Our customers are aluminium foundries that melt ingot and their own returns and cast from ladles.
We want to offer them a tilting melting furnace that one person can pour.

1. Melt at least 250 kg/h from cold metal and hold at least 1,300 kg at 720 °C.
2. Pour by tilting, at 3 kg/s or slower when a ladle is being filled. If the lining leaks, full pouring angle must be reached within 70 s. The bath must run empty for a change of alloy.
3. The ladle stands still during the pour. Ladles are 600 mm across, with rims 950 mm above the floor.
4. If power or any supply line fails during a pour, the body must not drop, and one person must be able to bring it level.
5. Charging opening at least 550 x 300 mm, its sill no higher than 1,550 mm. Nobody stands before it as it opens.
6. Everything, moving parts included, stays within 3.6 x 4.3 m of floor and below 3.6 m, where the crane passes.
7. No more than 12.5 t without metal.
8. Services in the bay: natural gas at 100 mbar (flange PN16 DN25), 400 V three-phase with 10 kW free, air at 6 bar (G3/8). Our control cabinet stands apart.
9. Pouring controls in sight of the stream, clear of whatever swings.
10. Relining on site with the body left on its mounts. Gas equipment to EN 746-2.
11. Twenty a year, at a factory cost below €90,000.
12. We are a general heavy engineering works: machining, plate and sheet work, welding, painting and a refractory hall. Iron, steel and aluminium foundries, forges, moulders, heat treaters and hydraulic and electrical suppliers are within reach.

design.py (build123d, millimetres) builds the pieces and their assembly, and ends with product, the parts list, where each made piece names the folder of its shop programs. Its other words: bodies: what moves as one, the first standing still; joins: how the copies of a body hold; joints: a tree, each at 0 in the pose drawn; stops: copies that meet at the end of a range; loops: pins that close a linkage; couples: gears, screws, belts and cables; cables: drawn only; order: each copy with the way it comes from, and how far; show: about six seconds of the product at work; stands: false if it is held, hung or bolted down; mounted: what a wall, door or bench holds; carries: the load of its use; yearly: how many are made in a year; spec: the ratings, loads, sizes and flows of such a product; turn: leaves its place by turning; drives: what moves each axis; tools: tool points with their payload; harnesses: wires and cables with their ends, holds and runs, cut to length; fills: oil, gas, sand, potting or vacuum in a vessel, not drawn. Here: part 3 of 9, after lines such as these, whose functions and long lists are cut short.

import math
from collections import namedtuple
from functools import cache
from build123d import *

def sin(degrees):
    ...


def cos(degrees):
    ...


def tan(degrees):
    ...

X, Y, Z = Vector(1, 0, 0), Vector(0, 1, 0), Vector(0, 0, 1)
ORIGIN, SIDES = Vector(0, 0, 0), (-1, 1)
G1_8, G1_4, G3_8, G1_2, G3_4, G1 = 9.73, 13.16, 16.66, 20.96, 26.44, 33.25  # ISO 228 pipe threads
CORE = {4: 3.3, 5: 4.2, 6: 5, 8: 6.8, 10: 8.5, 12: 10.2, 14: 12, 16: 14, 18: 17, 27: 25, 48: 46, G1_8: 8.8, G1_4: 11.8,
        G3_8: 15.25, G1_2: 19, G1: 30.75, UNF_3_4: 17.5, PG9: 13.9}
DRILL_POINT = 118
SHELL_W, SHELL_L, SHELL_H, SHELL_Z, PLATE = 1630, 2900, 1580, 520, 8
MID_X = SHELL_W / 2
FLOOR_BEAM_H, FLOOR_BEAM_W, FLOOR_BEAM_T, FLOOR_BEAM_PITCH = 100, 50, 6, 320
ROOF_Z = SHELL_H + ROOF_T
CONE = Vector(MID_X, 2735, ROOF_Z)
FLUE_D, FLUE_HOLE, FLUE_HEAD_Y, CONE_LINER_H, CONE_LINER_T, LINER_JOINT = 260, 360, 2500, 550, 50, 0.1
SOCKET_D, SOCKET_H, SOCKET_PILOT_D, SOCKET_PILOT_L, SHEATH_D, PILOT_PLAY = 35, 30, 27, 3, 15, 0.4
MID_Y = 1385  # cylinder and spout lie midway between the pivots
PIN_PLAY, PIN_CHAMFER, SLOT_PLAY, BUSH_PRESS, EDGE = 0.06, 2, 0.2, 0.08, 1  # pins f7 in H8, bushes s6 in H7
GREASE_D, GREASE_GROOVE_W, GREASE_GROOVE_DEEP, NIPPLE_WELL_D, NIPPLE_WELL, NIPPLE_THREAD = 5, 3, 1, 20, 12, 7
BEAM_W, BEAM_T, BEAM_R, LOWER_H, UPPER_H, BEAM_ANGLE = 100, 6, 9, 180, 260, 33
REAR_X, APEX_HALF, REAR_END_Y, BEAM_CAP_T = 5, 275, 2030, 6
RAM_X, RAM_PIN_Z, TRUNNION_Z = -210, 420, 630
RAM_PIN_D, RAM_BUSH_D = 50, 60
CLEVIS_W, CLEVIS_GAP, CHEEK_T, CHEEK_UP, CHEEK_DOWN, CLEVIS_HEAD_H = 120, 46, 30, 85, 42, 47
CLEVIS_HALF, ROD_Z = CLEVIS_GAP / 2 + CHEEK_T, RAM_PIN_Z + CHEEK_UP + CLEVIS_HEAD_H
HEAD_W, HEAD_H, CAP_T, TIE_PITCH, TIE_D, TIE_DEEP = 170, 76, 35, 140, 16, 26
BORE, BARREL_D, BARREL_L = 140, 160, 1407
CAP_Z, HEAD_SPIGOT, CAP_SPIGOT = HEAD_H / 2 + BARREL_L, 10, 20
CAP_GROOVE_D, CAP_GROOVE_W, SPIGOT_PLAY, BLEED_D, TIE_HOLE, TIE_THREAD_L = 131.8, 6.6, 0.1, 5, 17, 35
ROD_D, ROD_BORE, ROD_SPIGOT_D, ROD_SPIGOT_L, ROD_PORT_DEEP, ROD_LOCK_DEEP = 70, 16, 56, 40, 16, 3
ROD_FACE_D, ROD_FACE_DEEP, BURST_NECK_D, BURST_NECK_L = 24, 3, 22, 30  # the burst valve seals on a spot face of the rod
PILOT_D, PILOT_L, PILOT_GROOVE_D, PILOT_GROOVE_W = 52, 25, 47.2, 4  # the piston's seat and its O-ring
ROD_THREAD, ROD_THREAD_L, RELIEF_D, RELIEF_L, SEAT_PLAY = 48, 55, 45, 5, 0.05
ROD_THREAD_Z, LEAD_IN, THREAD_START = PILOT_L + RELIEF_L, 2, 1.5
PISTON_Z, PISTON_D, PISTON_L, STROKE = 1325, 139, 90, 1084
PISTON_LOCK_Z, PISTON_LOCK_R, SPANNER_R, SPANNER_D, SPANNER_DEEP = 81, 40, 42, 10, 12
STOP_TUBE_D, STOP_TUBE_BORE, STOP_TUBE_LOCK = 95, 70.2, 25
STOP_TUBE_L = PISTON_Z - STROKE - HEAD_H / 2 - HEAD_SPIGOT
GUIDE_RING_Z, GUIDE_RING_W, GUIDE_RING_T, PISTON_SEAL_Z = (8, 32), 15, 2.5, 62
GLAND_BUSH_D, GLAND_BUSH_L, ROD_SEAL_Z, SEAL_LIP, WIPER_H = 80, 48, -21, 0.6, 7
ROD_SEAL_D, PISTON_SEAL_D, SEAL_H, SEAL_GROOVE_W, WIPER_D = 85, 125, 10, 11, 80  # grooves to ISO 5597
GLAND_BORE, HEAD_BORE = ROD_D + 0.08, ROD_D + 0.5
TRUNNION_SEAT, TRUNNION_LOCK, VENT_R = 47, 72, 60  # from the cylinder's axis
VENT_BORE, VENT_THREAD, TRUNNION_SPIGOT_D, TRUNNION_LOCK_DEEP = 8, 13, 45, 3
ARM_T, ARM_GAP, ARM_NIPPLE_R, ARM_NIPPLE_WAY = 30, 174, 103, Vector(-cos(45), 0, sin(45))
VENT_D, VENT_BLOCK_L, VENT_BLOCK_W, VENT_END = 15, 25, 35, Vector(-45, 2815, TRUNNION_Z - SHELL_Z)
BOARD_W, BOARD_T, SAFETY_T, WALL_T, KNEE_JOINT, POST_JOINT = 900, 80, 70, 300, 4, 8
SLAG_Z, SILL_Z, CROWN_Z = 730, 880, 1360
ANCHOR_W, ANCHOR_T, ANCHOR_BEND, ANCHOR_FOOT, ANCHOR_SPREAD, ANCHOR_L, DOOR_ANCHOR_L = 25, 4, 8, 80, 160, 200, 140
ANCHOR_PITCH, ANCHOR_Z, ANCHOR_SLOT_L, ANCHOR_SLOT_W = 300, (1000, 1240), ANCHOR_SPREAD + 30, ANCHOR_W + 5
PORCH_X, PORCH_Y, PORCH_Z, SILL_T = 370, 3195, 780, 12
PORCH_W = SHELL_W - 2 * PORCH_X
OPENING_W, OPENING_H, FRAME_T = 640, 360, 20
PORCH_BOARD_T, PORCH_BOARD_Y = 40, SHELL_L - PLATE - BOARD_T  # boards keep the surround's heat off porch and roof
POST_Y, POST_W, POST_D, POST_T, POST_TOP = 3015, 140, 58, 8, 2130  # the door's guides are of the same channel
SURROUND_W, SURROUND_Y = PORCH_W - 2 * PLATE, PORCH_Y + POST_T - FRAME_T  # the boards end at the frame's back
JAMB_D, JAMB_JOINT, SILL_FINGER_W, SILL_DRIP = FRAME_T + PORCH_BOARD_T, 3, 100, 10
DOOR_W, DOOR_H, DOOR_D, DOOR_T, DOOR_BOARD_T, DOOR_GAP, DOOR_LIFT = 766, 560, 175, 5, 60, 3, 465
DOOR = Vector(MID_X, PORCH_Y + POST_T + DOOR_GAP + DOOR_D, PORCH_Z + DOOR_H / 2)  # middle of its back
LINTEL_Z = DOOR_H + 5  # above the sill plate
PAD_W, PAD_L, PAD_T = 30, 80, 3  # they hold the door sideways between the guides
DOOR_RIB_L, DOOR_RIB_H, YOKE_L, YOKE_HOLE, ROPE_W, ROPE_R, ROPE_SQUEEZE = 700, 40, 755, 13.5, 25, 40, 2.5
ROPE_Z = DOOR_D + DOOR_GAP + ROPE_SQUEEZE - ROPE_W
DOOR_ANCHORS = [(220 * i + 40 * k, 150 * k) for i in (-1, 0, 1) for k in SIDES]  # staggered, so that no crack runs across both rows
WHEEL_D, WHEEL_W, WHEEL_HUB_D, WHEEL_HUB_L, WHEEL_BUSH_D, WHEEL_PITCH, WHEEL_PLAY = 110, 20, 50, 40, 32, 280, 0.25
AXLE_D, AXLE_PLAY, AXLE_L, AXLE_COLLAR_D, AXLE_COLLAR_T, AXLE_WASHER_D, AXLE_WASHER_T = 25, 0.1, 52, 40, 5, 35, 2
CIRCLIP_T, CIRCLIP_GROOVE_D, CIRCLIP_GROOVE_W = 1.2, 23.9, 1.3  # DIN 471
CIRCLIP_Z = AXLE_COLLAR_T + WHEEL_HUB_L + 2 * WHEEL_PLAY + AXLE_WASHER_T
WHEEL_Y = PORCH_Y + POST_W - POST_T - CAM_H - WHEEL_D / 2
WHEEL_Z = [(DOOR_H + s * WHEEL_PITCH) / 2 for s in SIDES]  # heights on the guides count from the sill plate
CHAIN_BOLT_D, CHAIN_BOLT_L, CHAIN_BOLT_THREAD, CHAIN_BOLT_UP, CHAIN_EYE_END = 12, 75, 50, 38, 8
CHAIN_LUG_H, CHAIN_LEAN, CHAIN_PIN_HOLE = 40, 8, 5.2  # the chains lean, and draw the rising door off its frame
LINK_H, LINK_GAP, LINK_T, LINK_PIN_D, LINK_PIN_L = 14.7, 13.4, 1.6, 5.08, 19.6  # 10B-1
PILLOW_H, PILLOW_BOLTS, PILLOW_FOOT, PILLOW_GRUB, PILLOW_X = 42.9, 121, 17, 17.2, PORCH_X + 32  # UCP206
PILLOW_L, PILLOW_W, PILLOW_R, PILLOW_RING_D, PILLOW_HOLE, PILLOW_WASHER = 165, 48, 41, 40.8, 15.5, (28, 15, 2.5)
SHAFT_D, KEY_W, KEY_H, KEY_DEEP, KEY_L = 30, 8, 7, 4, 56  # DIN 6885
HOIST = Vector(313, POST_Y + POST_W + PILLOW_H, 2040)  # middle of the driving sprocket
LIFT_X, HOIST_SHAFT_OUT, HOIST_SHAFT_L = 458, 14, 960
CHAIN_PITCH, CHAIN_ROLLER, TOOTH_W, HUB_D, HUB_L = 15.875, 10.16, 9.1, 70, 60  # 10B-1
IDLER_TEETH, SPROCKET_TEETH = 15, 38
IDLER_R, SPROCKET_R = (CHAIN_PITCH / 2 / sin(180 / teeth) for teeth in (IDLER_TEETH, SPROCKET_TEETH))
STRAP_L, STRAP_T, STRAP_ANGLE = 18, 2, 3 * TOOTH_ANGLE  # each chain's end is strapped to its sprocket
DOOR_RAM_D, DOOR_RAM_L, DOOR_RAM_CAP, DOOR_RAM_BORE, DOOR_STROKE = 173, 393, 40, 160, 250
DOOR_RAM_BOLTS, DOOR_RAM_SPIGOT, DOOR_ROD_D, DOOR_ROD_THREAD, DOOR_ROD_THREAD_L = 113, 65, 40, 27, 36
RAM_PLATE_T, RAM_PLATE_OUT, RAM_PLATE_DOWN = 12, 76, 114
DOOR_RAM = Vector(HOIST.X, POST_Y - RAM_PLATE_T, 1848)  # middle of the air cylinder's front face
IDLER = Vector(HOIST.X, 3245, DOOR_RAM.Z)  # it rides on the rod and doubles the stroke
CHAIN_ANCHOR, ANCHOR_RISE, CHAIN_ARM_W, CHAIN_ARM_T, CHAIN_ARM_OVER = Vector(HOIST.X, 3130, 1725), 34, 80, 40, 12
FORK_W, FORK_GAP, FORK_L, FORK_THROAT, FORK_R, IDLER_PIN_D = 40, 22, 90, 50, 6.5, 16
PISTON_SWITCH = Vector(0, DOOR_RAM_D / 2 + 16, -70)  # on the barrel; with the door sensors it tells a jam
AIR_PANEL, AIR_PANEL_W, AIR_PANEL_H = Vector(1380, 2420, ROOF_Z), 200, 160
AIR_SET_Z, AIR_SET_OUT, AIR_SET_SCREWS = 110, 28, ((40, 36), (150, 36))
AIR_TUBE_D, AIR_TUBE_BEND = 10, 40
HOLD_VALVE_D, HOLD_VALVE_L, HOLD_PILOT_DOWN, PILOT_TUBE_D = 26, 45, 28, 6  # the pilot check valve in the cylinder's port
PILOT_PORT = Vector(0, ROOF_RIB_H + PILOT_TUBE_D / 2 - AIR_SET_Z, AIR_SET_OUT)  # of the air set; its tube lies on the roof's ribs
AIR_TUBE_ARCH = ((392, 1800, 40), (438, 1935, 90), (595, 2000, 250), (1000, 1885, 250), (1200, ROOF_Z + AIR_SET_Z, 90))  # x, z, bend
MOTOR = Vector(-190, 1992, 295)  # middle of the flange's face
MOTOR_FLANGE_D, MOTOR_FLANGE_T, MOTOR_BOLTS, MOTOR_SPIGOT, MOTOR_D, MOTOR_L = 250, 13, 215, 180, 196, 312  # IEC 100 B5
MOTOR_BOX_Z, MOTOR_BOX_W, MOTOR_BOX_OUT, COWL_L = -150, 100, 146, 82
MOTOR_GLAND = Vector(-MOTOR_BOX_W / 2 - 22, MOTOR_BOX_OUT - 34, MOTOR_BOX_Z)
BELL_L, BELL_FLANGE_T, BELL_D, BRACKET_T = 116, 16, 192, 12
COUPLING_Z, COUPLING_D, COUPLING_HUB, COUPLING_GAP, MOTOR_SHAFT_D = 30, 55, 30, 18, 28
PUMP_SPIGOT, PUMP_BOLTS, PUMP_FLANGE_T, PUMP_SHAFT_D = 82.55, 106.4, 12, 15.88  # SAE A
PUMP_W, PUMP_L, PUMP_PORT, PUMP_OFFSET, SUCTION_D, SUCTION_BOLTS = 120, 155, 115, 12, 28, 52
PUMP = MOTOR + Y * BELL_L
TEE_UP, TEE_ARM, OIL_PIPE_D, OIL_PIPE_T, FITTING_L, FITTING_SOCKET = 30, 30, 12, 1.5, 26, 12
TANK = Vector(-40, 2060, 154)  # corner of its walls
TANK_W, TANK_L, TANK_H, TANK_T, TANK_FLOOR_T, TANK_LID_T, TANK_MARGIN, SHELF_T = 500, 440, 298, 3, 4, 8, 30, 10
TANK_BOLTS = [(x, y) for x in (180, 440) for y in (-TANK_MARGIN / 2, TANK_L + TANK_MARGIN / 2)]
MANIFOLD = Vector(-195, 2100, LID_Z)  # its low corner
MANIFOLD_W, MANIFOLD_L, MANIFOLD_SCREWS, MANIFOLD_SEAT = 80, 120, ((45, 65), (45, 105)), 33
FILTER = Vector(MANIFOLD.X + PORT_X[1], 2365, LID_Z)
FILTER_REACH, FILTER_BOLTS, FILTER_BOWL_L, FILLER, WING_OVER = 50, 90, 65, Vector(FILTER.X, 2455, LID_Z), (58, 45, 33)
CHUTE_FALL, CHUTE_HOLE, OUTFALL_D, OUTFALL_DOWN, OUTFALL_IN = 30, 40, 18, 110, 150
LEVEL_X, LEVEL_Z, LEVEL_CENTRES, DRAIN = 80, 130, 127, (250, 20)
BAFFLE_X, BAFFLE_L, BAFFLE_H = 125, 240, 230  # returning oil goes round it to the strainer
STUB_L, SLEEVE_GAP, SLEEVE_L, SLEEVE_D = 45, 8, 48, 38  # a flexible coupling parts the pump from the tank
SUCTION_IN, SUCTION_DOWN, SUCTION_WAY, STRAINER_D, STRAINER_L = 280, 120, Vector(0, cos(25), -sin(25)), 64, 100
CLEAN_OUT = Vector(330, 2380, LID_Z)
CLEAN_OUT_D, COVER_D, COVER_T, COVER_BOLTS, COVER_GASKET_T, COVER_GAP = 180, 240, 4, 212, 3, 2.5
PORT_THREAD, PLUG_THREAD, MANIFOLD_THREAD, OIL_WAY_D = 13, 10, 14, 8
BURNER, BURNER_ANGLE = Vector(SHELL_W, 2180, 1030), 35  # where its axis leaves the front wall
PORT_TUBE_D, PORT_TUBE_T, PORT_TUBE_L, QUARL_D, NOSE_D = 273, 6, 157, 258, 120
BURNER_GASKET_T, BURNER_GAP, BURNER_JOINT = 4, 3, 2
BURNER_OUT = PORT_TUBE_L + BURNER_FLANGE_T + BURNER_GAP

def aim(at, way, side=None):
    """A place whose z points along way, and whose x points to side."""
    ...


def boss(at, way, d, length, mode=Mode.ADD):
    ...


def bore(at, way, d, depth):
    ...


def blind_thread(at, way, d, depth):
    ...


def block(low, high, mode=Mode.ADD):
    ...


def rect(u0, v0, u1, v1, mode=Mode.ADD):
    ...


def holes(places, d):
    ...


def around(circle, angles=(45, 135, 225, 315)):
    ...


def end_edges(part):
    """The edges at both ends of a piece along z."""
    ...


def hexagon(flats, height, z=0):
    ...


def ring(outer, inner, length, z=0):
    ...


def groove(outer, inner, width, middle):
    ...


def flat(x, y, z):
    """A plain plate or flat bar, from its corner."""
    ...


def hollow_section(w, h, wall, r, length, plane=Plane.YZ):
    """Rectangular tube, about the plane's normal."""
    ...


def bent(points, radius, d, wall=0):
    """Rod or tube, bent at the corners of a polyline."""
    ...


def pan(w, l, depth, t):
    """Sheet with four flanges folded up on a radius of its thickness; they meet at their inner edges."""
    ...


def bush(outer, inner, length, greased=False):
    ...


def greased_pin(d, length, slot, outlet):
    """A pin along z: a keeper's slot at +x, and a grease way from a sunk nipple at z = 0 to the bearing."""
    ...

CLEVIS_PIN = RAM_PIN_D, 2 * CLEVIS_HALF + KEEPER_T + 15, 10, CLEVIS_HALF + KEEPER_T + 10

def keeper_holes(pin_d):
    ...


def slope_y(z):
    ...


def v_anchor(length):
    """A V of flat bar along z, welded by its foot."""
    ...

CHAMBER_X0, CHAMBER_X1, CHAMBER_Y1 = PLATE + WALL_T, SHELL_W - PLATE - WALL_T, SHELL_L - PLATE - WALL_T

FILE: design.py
def make_burner_block():
    """Along z, from the burner's flange into the chamber."""
    length = BURNER_OUT + (PLATE + WALL_T) / cos(BURNER_ANGLE)
    with BuildPart() as quarl:
        with BuildSketch(Plane.XZ):
            Polygon((NOSE_D / 2 + 2, 0), (QUARL_D / 2, 0), (QUARL_D / 2, length + 100), (90, length + 100),
                    (NOSE_D / 2 + 2, 250), align=None)
        revolve(axis=Axis.Z)
        split(bisect_by=Plane(origin=Z * length, z_dir=(0, sin(BURNER_ANGLE), -cos(BURNER_ANGLE))))
    return quarl.part


def door_tunnel():
    """The way in for the charge, with the flue rising from its flat roof."""
    with BuildPart() as tunnel:
        with BuildSketch(Plane.XZ.offset(-POST_T)):
            with Locations((0, SILL_Z - PORCH_Z + OPENING_H / 2)):
                RectangleRounded(OPENING_W, OPENING_H, 20)
        extrude(amount=PORCH_Y + POST_T - CHAMBER_Y1)
        boss((0, CONE.Y - PORCH_Y, SILL_Z - PORCH_Z + OPENING_H / 2), Z, FLUE_D, SHELL_H - SILL_Z)
    return tunnel.part


def make_door_surround():
    """One casting round the tunnel; its head reaches into the chamber to wall the flue."""
    front, top = SURROUND_Y - PORCH_Y, SHELL_H - PORCH_Z - BOARD_T
    with BuildPart() as surround:
        with BuildSketch(Plane.YZ):
            rect(CHAMBER_Y1 - PORCH_Y, 0, front, top)
            rect(FLUE_HEAD_Y - PORCH_Y, SILL_Z + OPENING_H - PORCH_Z, front, top)
        extrude(amount=SURROUND_W / 2, both=True)
        with BuildSketch(Plane.XZ):  # rebate for the boards
            rect(-SURROUND_W / 2, 0, SURROUND_W / 2, top)
            rect(PORCH_BOARD_T - SURROUND_W / 2, PORCH_BOARD_T, SURROUND_W / 2 - PORCH_BOARD_T, top, Mode.SUBTRACT)
        extrude(amount=PORCH_Y - PORCH_BOARD_Y, mode=Mode.SUBTRACT)
        half, back = PORCH_W / 2 - POST_D - JAMB_JOINT, POST_T - JAMB_D
        block((-SURROUND_W / 2, back, LINTEL_Z - JAMB_JOINT), (SURROUND_W / 2, front, top), Mode.SUBTRACT)  # for the lintel's board
        block((-half, back, JAMB_JOINT), (half, POST_T, LINTEL_Z - JAMB_JOINT))  # the nose
        boss((0, CONE.Y - PORCH_Y, top), Z, FLUE_HOLE - 2 * BURNER_JOINT, BOARD_T)  # the flue's collar
        add(door_tunnel(), mode=Mode.SUBTRACT)
    return surround.part


def make_sill_board():
    return flat(SURROUND_W, SURROUND_Y - PORCH_BOARD_T - JAMB_JOINT - PORCH_BOARD_Y, PORCH_BOARD_T)


def make_lintel_board():
    return flat(SURROUND_W - 2 * PORCH_BOARD_T, PORCH_BOARD_T, SHELL_H - BOARD_T - PORCH_Z - LINTEL_Z + JAMB_JOINT)


def make_cheek_board():
    return flat(PORCH_BOARD_T, SURROUND_Y - PORCH_BOARD_Y, SHELL_H - BOARD_T - PORCH_Z - PORCH_BOARD_T)


def make_head_board():
    with BuildPart() as board:
        with BuildSketch():
            rect(-SURROUND_W / 2, FLUE_HEAD_Y - CONE.Y, SURROUND_W / 2, SURROUND_Y - CONE.Y)
            holes([(0, 0)], FLUE_HOLE)
        extrude(amount=BOARD_T)
    return board.part


# ---------------------------------------------------------------- tilt cylinder

TIE_RODS = [(i * TIE_PITCH / 2, k * TIE_PITCH / 2) for i in SIDES for k in SIDES]
TIE_L = TIE_DEEP + BARREL_L + CAP_T + 20
ROD_L = TRUNNION_Z + PISTON_Z - ROD_Z


def make_cylinder_barrel():
    with BuildPart() as barrel:
        add(ring(BARREL_D, BORE, BARREL_L))
        chamfer([edge for edge in end_edges(barrel) if edge.radius < BARREL_D / 2 - 1], LEAD_IN)
    return barrel.part


def make_cylinder_head():
    low, top = -HEAD_H / 2, HEAD_H / 2 + HEAD_SPIGOT
    with BuildPart() as head:
        Box(HEAD_W, HEAD_W, HEAD_H)
        boss(ORIGIN, Z, BORE - SPIGOT_PLAY, top)
        Hole(HEAD_BORE / 2)
        bore(Z * top, -Z, GLAND_BUSH_D, GLAND_BUSH_L)
        chamfer(head.edges().group_by(Axis.Z)[-1], EDGE)
        groove(ROD_SEAL_D, ROD_D, SEAL_GROOVE_W, ROD_SEAL_Z + SEAL_H / 2)
        bore(Z * low, Z, WIPER_D, WIPER_H)
        for x, y in TIE_RODS:
            blind_thread((x, y, HEAD_H / 2), -Z, TIE_D, TIE_DEEP + 4)
        for s in SIDES:
            bore(Y * s * TRUNNION_SEAT, Y * s, TRUNNION_SPIGOT_D, HEAD_W)
            bore((0, s * TRUNNION_LOCK, low), Z, 8, HEAD_H / 2)
        bore(Y * VENT_R, Z, VENT_BORE, top)  # the rod side breathes here
    return head.part


def make_cylinder_cap():
    with BuildPart() as cap:
        with BuildSketch():
            Rectangle(HEAD_W, HEAD_W)
            holes(TIE_RODS, TIE_HOLE)
        extrude(amount=CAP_T)
        boss(ORIGIN, -Z, BORE - SPIGOT_PLAY, CAP_SPIGOT)
        chamfer(cap.edges().group_by(Axis.Z)[0], EDGE)
        groove(BORE, CAP_GROOVE_D, CAP_GROOVE_W, -CAP_SPIGOT / 2)
        Hole(BLEED_D / 2)
        blind_thread(Z * CAP_T, -Z, G1_8, PLUG_THREAD)  # bleed plug
    return cap.part


def make_tie_rod():
    with BuildPart() as tie:
        boss(ORIGIN, Z, TIE_D, TIE_L)
        chamfer(end_edges(tie), THREAD_START)
    return tie.part


def make_gland_bush():
    return bush(GLAND_BUSH_D, GLAND_BORE, GLAND_BUSH_L)


def u_cup(outer, inner, height):
    """Its lips are drawn free, wider than the groove between these diameters."""
    with BuildPart() as seal:
        add(ring(outer + 2 * SEAL_LIP, inner - 2 * SEAL_LIP, height))
        add(ring(outer - 5, inner + 5, height, height / 2), mode=Mode.SUBTRACT)
    return seal.part


def make_rod_seal():
    return u_cup(ROD_SEAL_D, ROD_D, SEAL_H)


def make_piston_seal():
    return u_cup(BORE, PISTON_SEAL_D, SEAL_H)


def make_rod_wiper():
    return ring(WIPER_D, ROD_D, WIPER_H)


def make_guide_tape():
    return ring(BORE - 0.1, BORE - 2 * GUIDE_RING_T, GUIDE_RING_W)


def make_piston():
    with BuildPart() as piston:
        add(ring(PISTON_D, ROD_THREAD, PISTON_L))
        bore(ORIGIN, Z, PILOT_D, ROD_THREAD_Z)
        chamfer(end_edges(piston), THREAD_START)
        for z in GUIDE_RING_Z:
            groove(BORE, BORE - 2 * GUIDE_RING_T, GUIDE_RING_W + SLOT_PLAY, z + GUIDE_RING_W / 2)
        groove(BORE, PISTON_SEAL_D, SEAL_GROOVE_W, PISTON_SEAL_Z + SEAL_H / 2)
        for s in SIDES:
            bore((s * SPANNER_R, 0, PISTON_L), -Z, SPANNER_D, SPANNER_DEEP)  # for a pin spanner
        bore(Z * PISTON_LOCK_Z, Y, 8, PISTON_D)  # lock screw
        bore((0, PISTON_LOCK_R, PISTON_LOCK_Z), Y, 9, PISTON_D)
    return piston.part


ROD_PORT_Z = -ROD_SPIGOT_L / 2
OIL_WAY_END, ROD_TOP = ROD_PORT_Z - G3_8 / 2, ROD_L + ROD_THREAD_Z + ROD_THREAD_L


def make_piston_rod():
    with BuildPart() as rod:
        boss(ORIGIN, Z, ROD_D, ROD_L)
        chamfer(end_edges(rod), LEAD_IN)
        boss(ORIGIN, -Z, ROD_SPIGOT_D - SEAT_PLAY, ROD_SPIGOT_L - 1)
        boss(Z * ROD_L, Z, PILOT_D - SEAT_PLAY, PILOT_L)
        chamfer(end_edges(rod), EDGE)
        boss(Z * ROD_L, Z, RELIEF_D, ROD_THREAD_Z)
        boss(Z * ROD_TOP, -Z, ROD_THREAD, ROD_THREAD_L)
        chamfer(rod.edges().group_by(Axis.Z)[-1], THREAD_START)
        groove(PILOT_D, PILOT_GROOVE_D, PILOT_GROOVE_W, ROD_L + PILOT_L / 2)
        bore(Z * OIL_WAY_END, Z, ROD_BORE, 2 * ROD_L)  # oil way
        with Locations(aim(Z * OIL_WAY_END, -Z)):
            Cone(ROD_BORE / 2, 0, ROD_BORE / 2 / tan(DRILL_POINT / 2), align=(Align.CENTER, Align.CENTER, Align.MIN), mode=Mode.SUBTRACT)
        bore(Z * ROD_PORT_Z, Y, CORE[G3_8], ROD_D)
        bore((0, ROD_SPIGOT_D / 2, ROD_PORT_Z), -Y, G3_8, ROD_PORT_DEEP)
        bore((0, ROD_SPIGOT_D / 2, ROD_PORT_Z), -Y, ROD_FACE_D, ROD_FACE_DEEP)
        bore((-ROD_SPIGOT_D / 2, 0, ROD_PORT_Z), X, 10.5, ROD_LOCK_DEEP)  # seat of the lock screw
    return rod.part


def make_stop_tube():
    with BuildPart() as tube:
        add(ring(STOP_TUBE_D, STOP_TUBE_BORE, STOP_TUBE_L))
        bore(Z * (STOP_TUBE_L - STOP_TUBE_LOCK), X, 8, STOP_TUBE_D)
    return tube.part


def make_clevis_head():
    with BuildPart() as head:
        Box(CLEVIS_W, 2 * CLEVIS_HALF, CLEVIS_HEAD_H, align=(Align.CENTER, Align.CENTER, Align.MAX))
        bore(ORIGIN, -Z, ROD_SPIGOT_D, ROD_SPIGOT_L)
        bore(-Z * ROD_SPIGOT_L / 2, Y, ROD_FACE_D, CLEVIS_W)
        bore(-Z * ROD_SPIGOT_L / 2, -X, 10, CLEVIS_W)
    return head.part


def make_clevis_cheek():
    with BuildPart() as cheek:
        with BuildSketch(Plane.XZ):
            half = CLEVIS_W / 2
            Polygon((-half, CHEEK_UP), (-half, -23), (-15, -CHEEK_DOWN), (15, -CHEEK_DOWN), (half, -23), (half, CHEEK_UP),
                    align=None)
            holes([(0, 0)], RAM_PIN_D)
        extrude(amount=CHEEK_T / 2, both=True)
    return cheek.part


def make_keeper_cheek():
    with BuildPart() as cheek:
        add(make_clevis_cheek())
        for z, x in keeper_holes(RAM_PIN_D):
            bore((x, CHEEK_T / 2, z), -Y, 10, CHEEK_T)
    return cheek.part


def make_clevis_pin():
    return greased_pin(*CLEVIS_PIN)


TRUNNION_L, TRUNNION_LOCK_Z, TRUNNION_VENT_Z = (ARM_GAP / 2 + ARM_T - r for r in (TRUNNION_SEAT, TRUNNION_LOCK, VENT_R))
JOURNAL_L = (ARM_GAP - HEAD_W) / 2 + ARM_T


def trunnion_pin():
    """Along z from its outer end; +x is up, and the lock screw enters from below."""
    with BuildPart() as pin:
        boss(ORIGIN, Z, RAM_PIN_D - PIN_PLAY, JOURNAL_L)
        boss(ORIGIN, Z, TRUNNION_SPIGOT_D - SEAT_PLAY, TRUNNION_L)
        chamfer(end_edges(pin), EDGE)
        bore((-TRUNNION_SPIGOT_D / 2, 0, TRUNNION_LOCK_Z), X, 8.5, TRUNNION_LOCK_DEEP)
    return pin.part


def make_trunnion_pin():
    with BuildPart() as pin:
        add(trunnion_pin())
        blind_thread(ORIGIN, Z, G1_8, NIPPLE_THREAD)
        bore(ORIGIN, Z, GREASE_D, ARM_T / 2 + GREASE_D)
        bore(Z * ARM_T / 2, Y, GREASE_D - 1, RAM_PIN_D)  # it opens beside the loaded flank
    return pin.part


def make_vent_trunnion_pin():
    with BuildPart() as pin:
        add(trunnion_pin())
        blind_thread(ORIGIN, Z, G1_4, VENT_THREAD)
        Hole(VENT_BORE / 2)
        bore(Z * TRUNNION_VENT_Z, X, VENT_BORE - 1, RAM_PIN_D)
    return pin.part


VENT_START = Vector(RAM_X, MID_Y + ARM_GAP / 2 + ARM_T + FITTING_L - FITTING_SOCKET, VENT_END.Z)
VENT_RUN = VENT_END - VENT_START - Y * (FITTING_L - FITTING_SOCKET)
VENT_PIPE = [ORIGIN, Y * 260, VENT_RUN - Y * 60, VENT_RUN], 3 * VENT_D, VENT_D, 1.5


def make_vent_pipe():
    return bent(*VENT_PIPE)


def make_vent_elbow():
    """Its stud points to +x, its nut to -y."""
    with BuildPart() as elbow:
        Box(24, 24, 24)
        fillet(elbow.edges(), 5)
        boss(ORIGIN, X, 19, -VENT_END.X)
        boss(ORIGIN, X, G1_4, 10 - VENT_END.X)
        with Locations(aim(ORIGIN, -Y)):
            add(hexagon(24, FITTING_L - 10, 10))
        bore(-Y * FITTING_L, Y, VENT_D, FITTING_SOCKET)
        bore(Y * 4, -Y, 9, FITTING_L)
        bore(ORIGIN, X, 8, 60)
    return elbow.part


def make_vent_block():
    with BuildPart() as part:
        with BuildSketch(Plane.YZ):
            half = VENT_BLOCK_W / 2
            low, high = (slope_y(VENT_END.Z + s * half) - VENT_END.Y for s in SIDES)
            Polygon((low, -half), (half, -half), (half, half), (high, half), align=None)
            holes([(0, 0)], G1_4)
        extrude(amount=VENT_BLOCK_L)
    return part.part


def breather(thread, d, height):
    with BuildPart() as part:
        boss(Z * 8, Z, d, height - 8)
        fillet(part.edges().group_by(Axis.Z)[-1], 4)
        add(hexagon(thread + 6, 8))
        boss(ORIGIN, -Z, thread, 8)
        bore(-Z * 8, Z, thread - 6, height)
    return part.part


def make_vent_breather():
    return breather(G1_4, 28, 35)


# ---------------------------------------------------------------- door and hoist

AXLES = [aim((s * DOOR_W / 2, z - DOOR_H / 2, DOOR.Y - WHEEL_Y), X * s, Z) for s in SIDES for z in WHEEL_Z]
YOKE_HOLES = [Vector(YOKE_L / 2 + s * (MID_X - LIFT_X), 0, FLOOR_BEAM_H / 2) for s in SIDES]
DOOR_ROOM = DOOR_W - 2 * DOOR_T, DOOR_H - 2 * DOOR_T


def make_door_pan():
    with BuildPart() as door:
        add(pan(DOOR_W, DOOR_H, DOOR_D, DOOR_T))
        for axle in AXLES:
            bore(axle.position, -axle.z_axis.direction, AXLE_D + PILOT_PLAY, DOOR_T)
    return door.part


def make_door_rib():
    return flat(DOOR_RIB_L, PLATE, DOOR_RIB_H)


def make_door_pad():
    with BuildPart() as pad:
        with BuildSketch():
            RectangleRounded(PAD_W, PAD_L, 5)
        extrude(amount=PAD_T)
    return pad.part


def make_door_yoke():
    with BuildPart() as yoke:
        add(hollow_section(FLOOR_BEAM_W, FLOOR_BEAM_H, FLOOR_BEAM_T, BEAM_R, YOKE_L))
        for at in YOKE_HOLES:
            bore(at, -Z, YOKE_HOLE, FLOOR_BEAM_T)
    return yoke.part


def make_door_axle():
    with BuildPart() as axle:
        boss(ORIGIN, Z, AXLE_D - AXLE_PLAY, AXLE_L)  # it runs hot and dry
        chamfer(axle.edges().group_by(Axis.Z)[-1], EDGE)
        boss(ORIGIN, Z, AXLE_COLLAR_D, AXLE_COLLAR_T)
        boss(ORIGIN, -Z, AXLE_D, DOOR_T)
        groove(AXLE_D, CIRCLIP_GROOVE_D, CIRCLIP_GROOVE_W, CIRCLIP_Z + CIRCLIP_GROOVE_W / 2)
    return axle.part


def make_door_wheel():  # the upper ones are turned round
    with BuildPart() as wheel:
        boss(ORIGIN, Z, WHEEL_D, WHEEL_W)
        chamfer(wheel.edges().sort_by(Axis.Z)[-1], EDGE)
        boss(ORIGIN, Z, WHEEL_HUB_D, WHEEL_HUB_L)
        Hole(WHEEL_BUSH_D / 2)
        chamfer(end_edges(wheel), EDGE)
    return wheel.part


def make_wheel_bush():
    with BuildPart() as part:
        add(ring(WHEEL_BUSH_D + BUSH_PRESS / 2, AXLE_D, WHEEL_HUB_L))
        chamfer(end_edges(part), EDGE / 2)
    return part.part


def make_circlip():
    inner = CIRCLIP_GROOVE_D / 2
    with BuildPart() as clip:
        with BuildSketch():
            with Locations((0, 0.6)):
                Circle(inner + 2.4)
            rect(-6, -inner - 4, 6, 0)
            holes([(0, 0)], CIRCLIP_GROOVE_D)
            rect(-2, -AXLE_D, 2, 0, Mode.SUBTRACT)
            holes([(4 * s, -inner - 2) for s in SIDES], 2)  # for the pliers
        extrude(amount=CIRCLIP_T)
    return clip.part


def make_chain_bolt():
    """Its eye lies at the origin; two nuts level the door and take up the chain's stretch.

    The shut door's chains are set 4 slack: so the piston ends the lift in its cushion, just short of the stop bolts.
    """
    with BuildPart() as part:
        boss(Z * CHAIN_EYE_END, -Z, CHAIN_BOLT_D, CHAIN_BOLT_L)
        chamfer(end_edges(part), THREAD_START)
        bore(-X * CHAIN_BOLT_D, X, CHAIN_PIN_HOLE, 2 * CHAIN_BOLT_D)
    return part.part


def make_chain_lug():  # takes a 10B connecting link
    with BuildPart() as lug:
        with BuildSketch(Plane.YZ):
            Polygon((-20, 0), (20, 0), (7, CHAIN_LUG_H), (-7, CHAIN_LUG_H), align=None)
            holes([(0, CHAIN_LUG_H - CHAIN_EYE_END)], CHAIN_PIN_HOLE)
        extrude(amount=6, both=True)
    return lug.part


def make_chain_arm():
    return flat(PORCH_X - HOIST.X + CHAIN_ARM_OVER, CHAIN_ARM_T, CHAIN_ARM_W)


def make_connecting_link():
    """Its pins lie along z: one at the origin, the chain's at +x."""
    with BuildPart() as link:
        for s in SIDES:
            with BuildSketch(Plane.XY.offset(s * LINK_GAP / 2)):
                with Locations((CHAIN_PITCH / 2, 0)):
                    SlotCenterToCenter(CHAIN_PITCH, LINK_H)
            extrude(amount=s * LINK_T)
        with Locations((0, 0), (CHAIN_PITCH, 0)):
            Cylinder(LINK_PIN_D / 2, LINK_PIN_L)
    return link.part


@cache
def make_door_anchor():
    return v_anchor(DOOR_ANCHOR_L)

def make_door_board():
    with BuildPart() as board:
        Box(*DOOR_ROOM, DOOR_BOARD_T, align=(Align.CENTER, Align.CENTER, Align.MIN))
        chamfer(board.edges().group_by(Axis.Z)[0], DOOR_T)  # clear of the pan's bends
        with BuildSketch():
            with Locations(*DOOR_ANCHORS):
                SlotOverall(ANCHOR_SLOT_L, ANCHOR_SLOT_W)
        extrude(amount=DOOR_BOARD_T, mode=Mode.SUBTRACT)
    return board.part


ROPE_INSIDE = *[side - 2 * ROPE_W for side in DOOR_ROOM], ROPE_R - ROPE_W


def make_door_rope():
    with BuildPart() as rope:
        with BuildSketch():
            RectangleRounded(*DOOR_ROOM, ROPE_R)
            RectangleRounded(*ROPE_INSIDE, mode=Mode.SUBTRACT)
        extrude(amount=ROPE_W)
    return rope.part


def make_door_lining():  # the rope is packed between its rebate and the pan
    back = DOOR_T + DOOR_BOARD_T
    with BuildPart() as lining:
        with BuildSketch(Plane.XY.offset(back)):
            Rectangle(*DOOR_ROOM)
        extrude(amount=ROPE_Z - back)
        with BuildSketch(Plane.XY.offset(ROPE_Z)):
            RectangleRounded(*ROPE_INSIDE)
        extrude(amount=DOOR_D - ROPE_Z)
        with Locations(*[(x, y, DOOR_T) for x, y in DOOR_ANCHORS]):
            add(make_door_anchor(), mode=Mode.SUBTRACT)
    return lining.part


def make_sprocket_key():
    with BuildPart() as key:
        with BuildSketch():
            SlotOverall(KEY_L, KEY_W)
        extrude(amount=KEY_H)
    return key.part


HUB_MIDDLE = (HUB_L - TOOTH_W) / 2
HOIST_KEYS = [aim((SHAFT_D / 2 - KEY_DEEP, 0, x - HOIST.X), X, Z)
              for x in (HOIST.X + HUB_MIDDLE, LIFT_X + HUB_MIDDLE, SHELL_W - LIFT_X - HUB_MIDDLE)]


def make_hoist_shaft():
    with BuildPart() as shaft:
        boss(-Z * HOIST_SHAFT_OUT, Z, SHAFT_D, HOIST_SHAFT_L)
        chamfer(end_edges(shaft), 1.5)
        with Locations(*HOIST_KEYS):
            add(make_sprocket_key(), mode=Mode.SUBTRACT)
    return shaft.part


def toothed_plate(teeth, pitch_r, hole):
    """ISO 606 teeth about z = 0, with a gap at +x."""
    seat, tip_r, half, flank = 0.505 * CHAIN_ROLLER + 0.1, pitch_r + 4.5, TOOTH_W / 2, 60 - 45 / teeth
    with BuildPart() as plate:
        with BuildSketch(Plane.XZ):
            Polygon((hole / 2, -half), (tip_r - 8, -half), (tip_r, 2 - half), (tip_r, half - 2), (tip_r - 8, half),
                    (hole / 2, half), align=None)
        revolve(axis=Axis.Z)
        with BuildSketch(mode=Mode.PRIVATE) as gap:
            root = Vector(pitch_r - seat * cos(flank), seat * sin(flank))
            tip = root + Vector(sin(flank), cos(flank)) * 9
            with BuildLine():
                ThreePointArc(root, (pitch_r - seat, 0), (root.X, -root.Y))
                Polyline((root.X, -root.Y), (tip.X, -tip.Y), tip, root)
            make_face()
        with BuildSketch():
            with PolarLocations(0, teeth):
                add(gap.sketch)
        extrude(amount=half, both=True, mode=Mode.SUBTRACT)
    return plate.part


def make_hoist_sprocket():
    """The hub lies toward +z, the keyway and its set screw at +x."""
    with BuildPart() as sprocket:
        add(toothed_plate(SPROCKET_TEETH, SPROCKET_R, SHAFT_D))
        add(ring(HUB_D, SHAFT_D, HUB_L, -TOOTH_W / 2))
        block((0, -KEY_W / 2, -TOOTH_W), (SHAFT_D / 2 + 3.3, KEY_W / 2, HUB_L), Mode.SUBTRACT)
        bore(Z * HUB_L / 2, X, 8, HUB_D)
        with Locations(*around(2 * (SPROCKET_R - STRAP_L), (-STRAP_ANGLE, STRAP_ANGLE))):
            Hole(3.25)
    return sprocket.part


def make_chain_strap():  # takes a 10B connecting link
    with BuildPart() as strap:
        with BuildSketch():
            with Locations((STRAP_L / 2, 0)):
                SlotCenterToCenter(STRAP_L, 14)
            holes([(0, 0)], 6.5)
            holes([(STRAP_L, 0)], CHAIN_PIN_HOLE)
        extrude(amount=STRAP_T / 2, both=True)
    return strap.part


def make_idler_sprocket():
    return toothed_plate(IDLER_TEETH, IDLER_R, 24.1)


def make_idler_ring():
    return ring(24, IDLER_PIN_D + 0.1, FORK_GAP, -FORK_GAP / 2)


def make_rod_fork():
    half = FORK_W / 2
    with BuildPart() as fork:
        with BuildSketch(Plane.YZ):
            Circle(half)
            rect(-FORK_L, -half, 0, half)
            holes([(0, 0)], IDLER_PIN_D + 0.5)
        extrude(amount=half, both=True)
        with BuildSketch():
            RectangleRounded(FORK_GAP, 2 * FORK_THROAT, FORK_R)
        extrude(amount=half, both=True, mode=Mode.SUBTRACT)
        blind_thread(-Y * FORK_L, Y, DOOR_ROD_THREAD, DOOR_ROD_THREAD_L + 3)
    return fork.part


def make_ram_plate():
    with BuildPart() as plate:
        with BuildSketch(Plane.XZ):
            left, right = -RAM_PLATE_OUT, PORCH_X + POST_D - 8 - DOOR_RAM.X
            Polygon((left, left), (left + 27, -RAM_PLATE_DOWN), (right, -RAM_PLATE_DOWN), (right, RAM_PLATE_OUT),
                    (left, RAM_PLATE_OUT), align=None)
            holes([(0, 0)], DOOR_RAM_SPIGOT + 1)
            holes(around(DOOR_RAM_BOLTS), 13.5)
        extrude(amount=-RAM_PLATE_T)
    return plate.part


def make_door_cylinder():
    """Its front face lies on z = 0, the rod leaves toward +z, and the air enters the middle of the rear cap."""
    with BuildPart() as case:
        boss(ORIGIN, -Z, DOOR_RAM_D, DOOR_RAM_L)
        chamfer(end_edges(case), 2)
        boss(ORIGIN, Z, DOOR_RAM_SPIGOT, 45)
        block(PISTON_SWITCH - (8, 18, 16), PISTON_SWITCH + (8, 0, 16))
        bore(-Z * DOOR_RAM_CAP, -Z, DOOR_RAM_BORE, DOOR_RAM_L - 2 * DOOR_RAM_CAP)
        bore(-Z * DOOR_RAM_CAP, Z, DOOR_ROD_D + 0.1, DOOR_RAM_L)
        bore(-Z * DOOR_RAM_L, Z, 10, DOOR_RAM_CAP)
        bore(-Z * DOOR_RAM_L, Z, G3_8, 14)
        bore((34, -43, -DOOR_RAM_L), Z, 14, 10)  # cushion screw
        bore((0, DOOR_RAM_D / 2, -DOOR_RAM_CAP / 2), -Y, G1_4, 30)  # the rod side breathes here
        bore((0, DOOR_RAM_D / 2 - 24, -DOOR_RAM_CAP / 2), -Z, 8, DOOR_RAM_CAP)
        for at in around(DOOR_RAM_BOLTS):
            bore(at, -Z, 12, 22)
    return case.part


def make_door_check_valve():
    """Seated on z = 0. It meters the air that lifts the door, and lets none out unless its pilot port at -x is fed."""
    pilot = Vector(-HOLD_PILOT_DOWN, 0, HOLD_VALVE_L)
    with BuildPart() as valve:
        boss(ORIGIN, Z, HOLD_VALVE_D, HOLD_VALVE_L)
        boss(ORIGIN, -Z, G3_8, 12)
        block(pilot - (9, 9, 25), (0, 9, HOLD_VALVE_L))
        boss(Z * HOLD_VALVE_L / 2, X, 8, HOLD_VALVE_D / 2 + 6)  # throttle screw
        Hole(4)
        bore(Z * HOLD_VALVE_L, -Z, G3_8, 14)
        bore(pilot, -Z, G1_8, PLUG_THREAD)
    return valve.part


AIR_TUBE_START = DOOR_RAM - Y * (DOOR_RAM_L + HOLD_VALVE_L + FITTING_L - FITTING_SOCKET)
PILOT_START = AIR_TUBE_START - Z * HOLD_PILOT_DOWN
PILOT_RUN = AIR_PANEL + (FITTING_SOCKET - FITTING_L, -AIR_SET_OUT, AIR_SET_Z + PILOT_PORT.Y) - PILOT_START
PILOT_TUBE = [ORIGIN, -Y * 35, Vector(0, PILOT_RUN.Y, PILOT_RUN.Z), PILOT_RUN], 4 * PILOT_TUBE_D, PILOT_TUBE_D, 1


def make_pilot_tube():
    return bent(*PILOT_TUBE)


def air_tube_way():
    """Soft copper; its arch in front of the cone takes up the roof's growth."""
    y = AIR_PANEL.Y - AIR_SET_OUT
    end = Vector(AIR_PANEL.X - FITTING_L + FITTING_SOCKET, y, ROOF_Z + AIR_SET_Z)
    arch = [Vector(x, y, z) - AIR_TUBE_START for x, z, _ in AIR_TUBE_ARCH]
    bends = [AIR_TUBE_BEND, AIR_TUBE_BEND, *[bend for *_, bend in AIR_TUBE_ARCH]]
    return [ORIGIN, -Y * 32, Vector(0, -85, -40), *arch, end - AIR_TUBE_START], bends, AIR_TUBE_D, 1


def make_door_air_tube():
    return bent(*air_tube_way())


DOOR_ROD_OUT = IDLER.Y - FORK_L - DOOR_RAM.Y


def make_door_cylinder_rod():
    back = -Z * (DOOR_RAM_L - DOOR_RAM_CAP)
    with BuildPart() as rod:
        boss(back, Z, DOOR_RAM_BORE - 0.1, DOOR_RAM_L - 2 * DOOR_RAM_CAP - DOOR_STROKE)
        boss(back, Z, DOOR_ROD_D, back.length + DOOR_ROD_OUT)
        boss(Z * DOOR_ROD_OUT, Z, DOOR_ROD_THREAD, DOOR_ROD_THREAD_L)
    return rod.part


def make_air_panel():
    with BuildPart() as panel:
        with BuildSketch(Plane.XZ) as outline:
            rect(0, 0, AIR_PANEL_W, AIR_PANEL_H)
            fillet(outline.vertices().group_by(Axis.Y)[-1], 10)
            holes([(x, AIR_SET_Z + z) for x, z in AIR_SET_SCREWS], 6)
        extrude(amount=-PLATE)
    return panel.part


def make_air_set():
    """Its back lies on z = 0; the air runs toward -x through dump valve, filter regulator and door valve."""
    with BuildPart() as unit:
        with BuildSketch():
            rect(0, -25, AIR_PANEL_W, 46)
            holes(AIR_SET_SCREWS, 6.6)
        extrude(amount=3)
        block((0, -22, 3), (70, 22, 50))  # door valve
        for x in (18, 52):
            block((x - 15, -15, 50), (x + 15, 15, 90))  # its coils
        boss((35, -22, AIR_SET_OUT), -Y, 20, 40)  # throttle and silencer
        block(PILOT_PORT - (0, 11, 16), (22, -22, AIR_SET_OUT + 16))  # pilot outlet, fed while the door is let down
        bore(PILOT_PORT, X, G1_8, PLUG_THREAD)
        boss((70, 0, AIR_SET_OUT), X, 26, AIR_PANEL_W - 70)
        block((85, -25, 3), (138, 25, 53))  # filter regulator
        boss((111, -25, AIR_SET_OUT), -Y, 44, 70)
        boss((111, 25, AIR_SET_OUT), Y, 36, 50)
        boss((111, 0, 53), Z, 42, 24)  # gauge
        block((155, -22, 3), (AIR_PANEL_W, 22, 50))  # dump valve
        boss((178, 22, AIR_SET_OUT), Y, 30, 25)
        for x, way in ((0, X), (AIR_PANEL_W, -X)):
            bore((x, 0, AIR_SET_OUT), way, G3_8, 14)
        bore((0, 0, AIR_SET_OUT), X, 8, AIR_PANEL_W)
    return unit.part


def make_pillow_block():
    """Its foot stands on z = 0, the shaft lies along y."""
    with BuildPart() as housing:
        with BuildSketch():
            RectangleRounded(PILLOW_L, PILLOW_W, 11)
            with Locations(*[(s * PILLOW_BOLTS / 2, 0) for s in SIDES]):
                SlotOverall(21, 17, mode=Mode.SUBTRACT)
        extrude(amount=PILLOW_FOOT)
        with BuildSketch(Plane.XZ):
            with Locations((0, PILLOW_H)):
                Circle(PILLOW_R)
            Polygon((-PILLOW_R - 3, 0), (PILLOW_R + 3, 0), (PILLOW_R, PILLOW_H), (-PILLOW_R, PILLOW_H), align=None)
            holes([(0, PILLOW_H)], PILLOW_RING_D + 0.1)
        extrude(amount=13.5, both=True)
        for s in SIDES:
            bore((0, s * 8.5, PILLOW_H), Y * s, 52, 6)  # down to the seals
        boss(Z * (PILLOW_H + PILLOW_R - 4), Z, 6, 12)  # grease nipple
    return housing.part


def make_pillow_ring():
    with BuildPart() as inner:
        add(ring(PILLOW_RING_D, SHAFT_D, 38.1, -15.9))
        bore(Z * PILLOW_GRUB, X, 6, SHAFT_D)
    return inner.part


# ---------------------------------------------------------------- power pack

def make_pump_motor():
    """Flange on z = 0, shaft toward +z, terminal box at +y."""
    front, back = -MOTOR_D / 4, COWL_L - MOTOR_L
    with BuildPart() as motor:
        with BuildSketch(Plane.XY.offset(back)):
            Circle(MOTOR_D / 2 - 14)
            with PolarLocations(MOTOR_D / 2 - 10, 32):
                Rectangle(20, 4)
        extrude(amount=front - back)
        boss(ORIGIN, -Z, 150, -front)
        boss(Z * front, Z, MOTOR_D - 20, 16)  # end shield
        with BuildSketch(Plane.XZ.offset(-MOTOR_BOX_OUT)):
            with Locations((0, MOTOR_BOX_Z)):
                RectangleRounded(MOTOR_BOX_W, MOTOR_BOX_W + 10, 10)
        extrude(amount=MOTOR_BOX_OUT - 60)
        with BuildSketch(Plane.XZ.offset(18 - MOTOR_BOX_OUT)):  # the lid's joint
            with Locations((0, MOTOR_BOX_Z)):
                RectangleRounded(MOTOR_BOX_W + 6, MOTOR_BOX_W + 16, 12)
        extrude(amount=-6)
        boss(MOTOR_GLAND, X, 24, 22)
        with BuildSketch():
            Circle(MOTOR_FLANGE_D / 2)
            holes(around(MOTOR_BOLTS), 14.5)
        extrude(amount=-MOTOR_FLANGE_T)
        boss(ORIGIN, Z, MOTOR_SPIGOT, 4)
        bore(Z * 4, -Z, MOTOR_SHAFT_D + 0.2, MOTOR_L - 10)
    return motor.part


def make_pump_motor_cowl():
    """Its mesh lies on z = 0."""
    with BuildPart() as cowl:
        boss(ORIGIN, Z, MOTOR_D + 4, COWL_L)
        fillet(cowl.edges().group_by(Axis.Z)[0], 18)
        offset(amount=-3, openings=cowl.faces().sort_by(Axis.Z)[-1])
        with BuildSketch():
            Circle(MOTOR_D / 2 - 20)
            for turn in (0, 90):
                with Locations(Rot(0, 0, turn)):
                    with GridLocations(12, 1, 12, 1):
                        Rectangle(1.5, MOTOR_D, mode=Mode.SUBTRACT)
        extrude(amount=3, mode=Mode.SUBTRACT)
    return cowl.part


def make_pump_motor_shaft():
    with BuildPart() as shaft:
        boss(Z * 60, -Z, MOTOR_SHAFT_D, MOTOR_L + 40)
        chamfer(shaft.edges().group_by(Axis.Z)[-1], 1)
        block((-4, 0, 6), (4, 17, 55))  # key
        with Locations(Z * (40 - MOTOR_L)):  # fan
            with PolarLocations(37, 7):
                Box(66, 3, 28)
    return shaft.part


def make_bell_housing():  # IEC 100 B5 to SAE A
    with BuildPart() as bell:
        with BuildSketch(Plane.XZ):
            Polygon((MOTOR_SPIGOT / 2, 0), (MOTOR_FLANGE_D / 2, 0), (MOTOR_FLANGE_D / 2, BELL_FLANGE_T),
                    (BELL_D / 2 - 2, BELL_FLANGE_T), (68, BELL_L), (PUMP_SPIGOT / 2, BELL_L), (PUMP_SPIGOT / 2, BELL_L - 18),
                    (64, BELL_L - 18), (MOTOR_SPIGOT / 2, 5), align=None)
        revolve(axis=Axis.Z)
        for at in around(MOTOR_BOLTS):
            bore(at, Z, 13.5, BELL_FLANGE_T)
        for s in SIDES:
            bore((s * PUMP_BOLTS / 2, 0, BELL_L), -Z, 10, 18)
    return bell.part


def jaws(count, start, play, z, height):
    """Sectors of a jaw coupling, each a sixteenth of the circle."""
    with BuildPart() as part:
        with BuildSketch(Plane.XY.offset(z)):
            with PolarLocations(0, count, start):
                Polygon((0, 0), *around(2 * COUPLING_D, (play - 11.25, 11.25 - play)), align=None)
            Circle(COUPLING_D / 2, mode=Mode.INTERSECT)
            Circle(19 if play else 17, mode=Mode.SUBTRACT)
        extrude(amount=height)
    return part.part


def coupling_hub(shaft, key_w, keyway, start):
    with BuildPart() as hub:
        add(ring(COUPLING_D, shaft, COUPLING_HUB))
        add(jaws(4, start, 0.3, COUPLING_HUB, COUPLING_GAP - 2))
        block((-key_w / 2, 0, 0), (key_w / 2, keyway, COUPLING_HUB), Mode.SUBTRACT)
        bore(Z * COUPLING_HUB / 2, X, 8, COUPLING_D)
    return hub.part


def make_motor_hub():
    return coupling_hub(MOTOR_SHAFT_D, 8, 17.3, 0)


def make_pump_hub():
    return coupling_hub(PUMP_SHAFT_D, 4, 9.9, 45)


def make_coupling_spider():
    with BuildPart() as spider:
        add(jaws(8, 22.5, 0, 0.3, COUPLING_GAP - 0.6))
        add(ring(37, 27, COUPLING_GAP - 4, 2))
    return spider.part


def make_pump():
    """Flange on z = 0, body toward +z; pressure port at +x, suction at +y."""
    with BuildPart() as pump:
        with BuildSketch():
            SlotCenterToCenter(PUMP_BOLTS, 26)
            Circle(48)
            holes([(s * PUMP_BOLTS / 2, 0) for s in SIDES], 11.1)
        extrude(amount=PUMP_FLANGE_T)
        boss(ORIGIN, -Z, PUMP_SPIGOT, 6.4)
        boss(ORIGIN, Z, 76, 60)
        with BuildSketch(Plane.XY.offset(60)):
            RectangleRounded(PUMP_W, PUMP_W, 16)
        extrude(amount=PUMP_L - 60)
        bore(-Z * 7, Z, PUMP_SHAFT_D + 0.2, 50)
        bore((PUMP_W / 2, PUMP_OFFSET, PUMP_PORT), -X, G3_8, 14)
        bore((0, PUMP_W / 2, PUMP_PORT), -Y, 24, 20)
        for s in SIDES:
            bore((s * SUCTION_BOLTS / 2, PUMP_W / 2, PUMP_PORT), -Y, 8, 18)
    return pump.part


def make_pump_shaft():
    with BuildPart() as shaft:
        boss(-Z * 32, Z, PUMP_SHAFT_D, 74.8)
        block((-2, 0, -30), (2, 9.6, -11))
    return shaft.part


def make_pump_bracket():
    with BuildPart() as bracket:
        with BuildSketch(Plane.XZ):
            Circle(MOTOR_FLANGE_D / 2)
            rect(0, -MOTOR_FLANGE_D / 2, REAR_X - MOTOR.X, MOTOR_FLANGE_D / 2)
            holes([(0, 0)], BELL_D - 2)
            holes(around(MOTOR_BOLTS), 13.5)
        extrude(amount=-BRACKET_T)
    return bracket.part


SHELF_Y = REAR_END_Y + BEAM_CAP_T


def make_tank_shelf():
    def on_beam(x):
        return x - TANK.X, MID_Y + APEX_HALF + (x - REAR_X) * tan(BEAM_ANGLE) - TANK.Y

    inner, far = REAR_X + BEAM_W - TANK.X, TANK_L + TANK_MARGIN
    with BuildPart() as shelf:
        with BuildSketch():
            Polygon((REAR_X - TANK.X, SHELF_Y - TANK.Y), (inner, SHELF_Y - TANK.Y), on_beam(REAR_X + BEAM_W),
                    on_beam(TANK.X + TANK_W), (TANK_W, far), (REAR_X - TANK.X, far), align=None)
            holes(TANK_BOLTS, 10)
        extrude(amount=-SHELF_T)
    return shelf.part


def make_tank_floor():
    with BuildPart() as floor:
        with BuildSketch():
            rect(-5, -5, TANK_W + 5, TANK_L + 5)
            rect(TANK_BOLTS[0][0] - 25, -TANK_MARGIN, TANK_W + 5, TANK_L + TANK_MARGIN)
            holes(TANK_BOLTS, 11)
        extrude(amount=-TANK_FLOOR_T)
    return floor.part


def tank_wall(w):
    """Two walls folded from one sheet, with the fold at the origin."""
    with BuildPart() as wall:
        with BuildSketch() as plan:
            Polygon((0, 0), (w, 0), (w, TANK_T), (TANK_T, TANK_T), (TANK_T, TANK_L - TANK_T), (0, TANK_L - TANK_T), align=None)
            fillet(plan.vertices().sort_by_distance((TANK_T, TANK_T))[0], TANK_T)
            fillet(plan.vertices().sort_by_distance(ORIGIN)[0], 2 * TANK_T)
        extrude(amount=TANK_H)
    return wall.part


SUCTION = PUMP + Vector(PUMP_W / 2, PUMP_PORT, 0)
SUCTION_MOUTH = X * SUCTION_IN + SUCTION_WAY * SUCTION_DOWN
SUCTION_PIPE = [X * (STUB_L + SLEEVE_GAP), X * SUCTION_IN, SUCTION_MOUTH], 2 * SUCTION_D, SUCTION_D, 2
OUTFALL = FILTER - Z * (FILTER_BOWL_L + FITTING_L - FITTING_SOCKET)
OUTFALL_PIPE = [ORIGIN, -Z * OUTFALL_DOWN, Vector(OUTFALL_IN, 0, -OUTFALL_DOWN)], 2 * OUTFALL_D, OUTFALL_D, OIL_PIPE_T
CHUTE, CHUTE_WAY, CHUTE_L = FILLER - Z * TANK_LID_T, Vector(cos(CHUTE_FALL), 0, -sin(CHUTE_FALL)), (TANK.X - FILLER.X) / cos(CHUTE_FALL)
SUCTION_WALL_HOLES = [((at - TANK).Y, (at - TANK).Z, d) for at, d in (
    (SUCTION, SUCTION_D + 0.2), (OUTFALL - Z * OUTFALL_DOWN, OUTFALL_D + 0.2), (CHUTE + CHUTE_WAY * CHUTE_L, CHUTE_HOLE))]
COVER_SCREWS = around(COVER_BOLTS, range(0, 360, 60))
GAUGE_WALL_HOLES = [*[(TANK_W - LEVEL_X, LEVEL_Z + z, 10.5) for z in (0, LEVEL_CENTRES)],
                    (*DRAIN, SOCKET_PILOT_D + PILOT_PLAY)]  # x, z, diameter


def make_tank_suction_wall():
    with BuildPart() as wall:
        add(tank_wall(TANK_W))
        for y, z, d in SUCTION_WALL_HOLES:
            bore((0, y, z), X, d, TANK_T)
    return wall.part


def make_tank_gauge_wall():
    with BuildPart() as wall:
        add(tank_wall(TANK_W))
        for x, z, d in GAUGE_WALL_HOLES:
            bore((x, 0, z), Y, d, TANK_T)
    return wall.part


def make_tank_lid():
    with BuildPart() as lid:
        with BuildSketch():
            valves, bowl, filler, cover = (at - TANK for at in (MANIFOLD, FILTER, FILLER, CLEAN_OUT))
            rect(-5, -5, TANK_W + 5, TANK_L + 5)
            rect(valves.X + MANIFOLD_SEAT, valves.Y, 0, valves.Y + MANIFOLD_L)  # a tongue carries the manifold
            rect(bowl.X - WING_OVER[0], bowl.Y - WING_OVER[1], 0, filler.Y + WING_OVER[2])
            holes([(valves.X + x, valves.Y + y) for x, y in MANIFOLD_SCREWS], 9)
            holes([(bowl.X, bowl.Y)], 66)
            holes([(bowl.X + s * FILTER_BOLTS / 2, bowl.Y) for s in SIDES], 6)
            holes([(filler.X, filler.Y)], G1)
            holes([(cover.X, cover.Y)], CLEAN_OUT_D)
            holes([(cover.X + x, cover.Y + y) for x, y in COVER_SCREWS], 6)
        extrude(amount=TANK_LID_T)
    return lid.part


def cover_disc(thickness, opening=0):
    with BuildPart() as disc:
        with BuildSketch():
            Circle(COVER_D / 2)
            holes(COVER_SCREWS, 6.6)
            if opening:
                holes([(0, 0)], opening)
        extrude(amount=thickness)
    return disc.part


def make_tank_cover():
    return cover_disc(COVER_T)


def make_cover_gasket():
    return cover_disc(COVER_GASKET_T, CLEAN_OUT_D)


def make_tank_baffle():
    with BuildPart() as baffle:
        with BuildSketch(Plane.XZ) as outline:
            rect(0, 0, BAFFLE_L, BAFFLE_H)
            chamfer(outline.vertices().sort_by_distance(ORIGIN)[0], 15)  # lets the corner drain
        extrude(amount=-TANK_T)
    return baffle.part
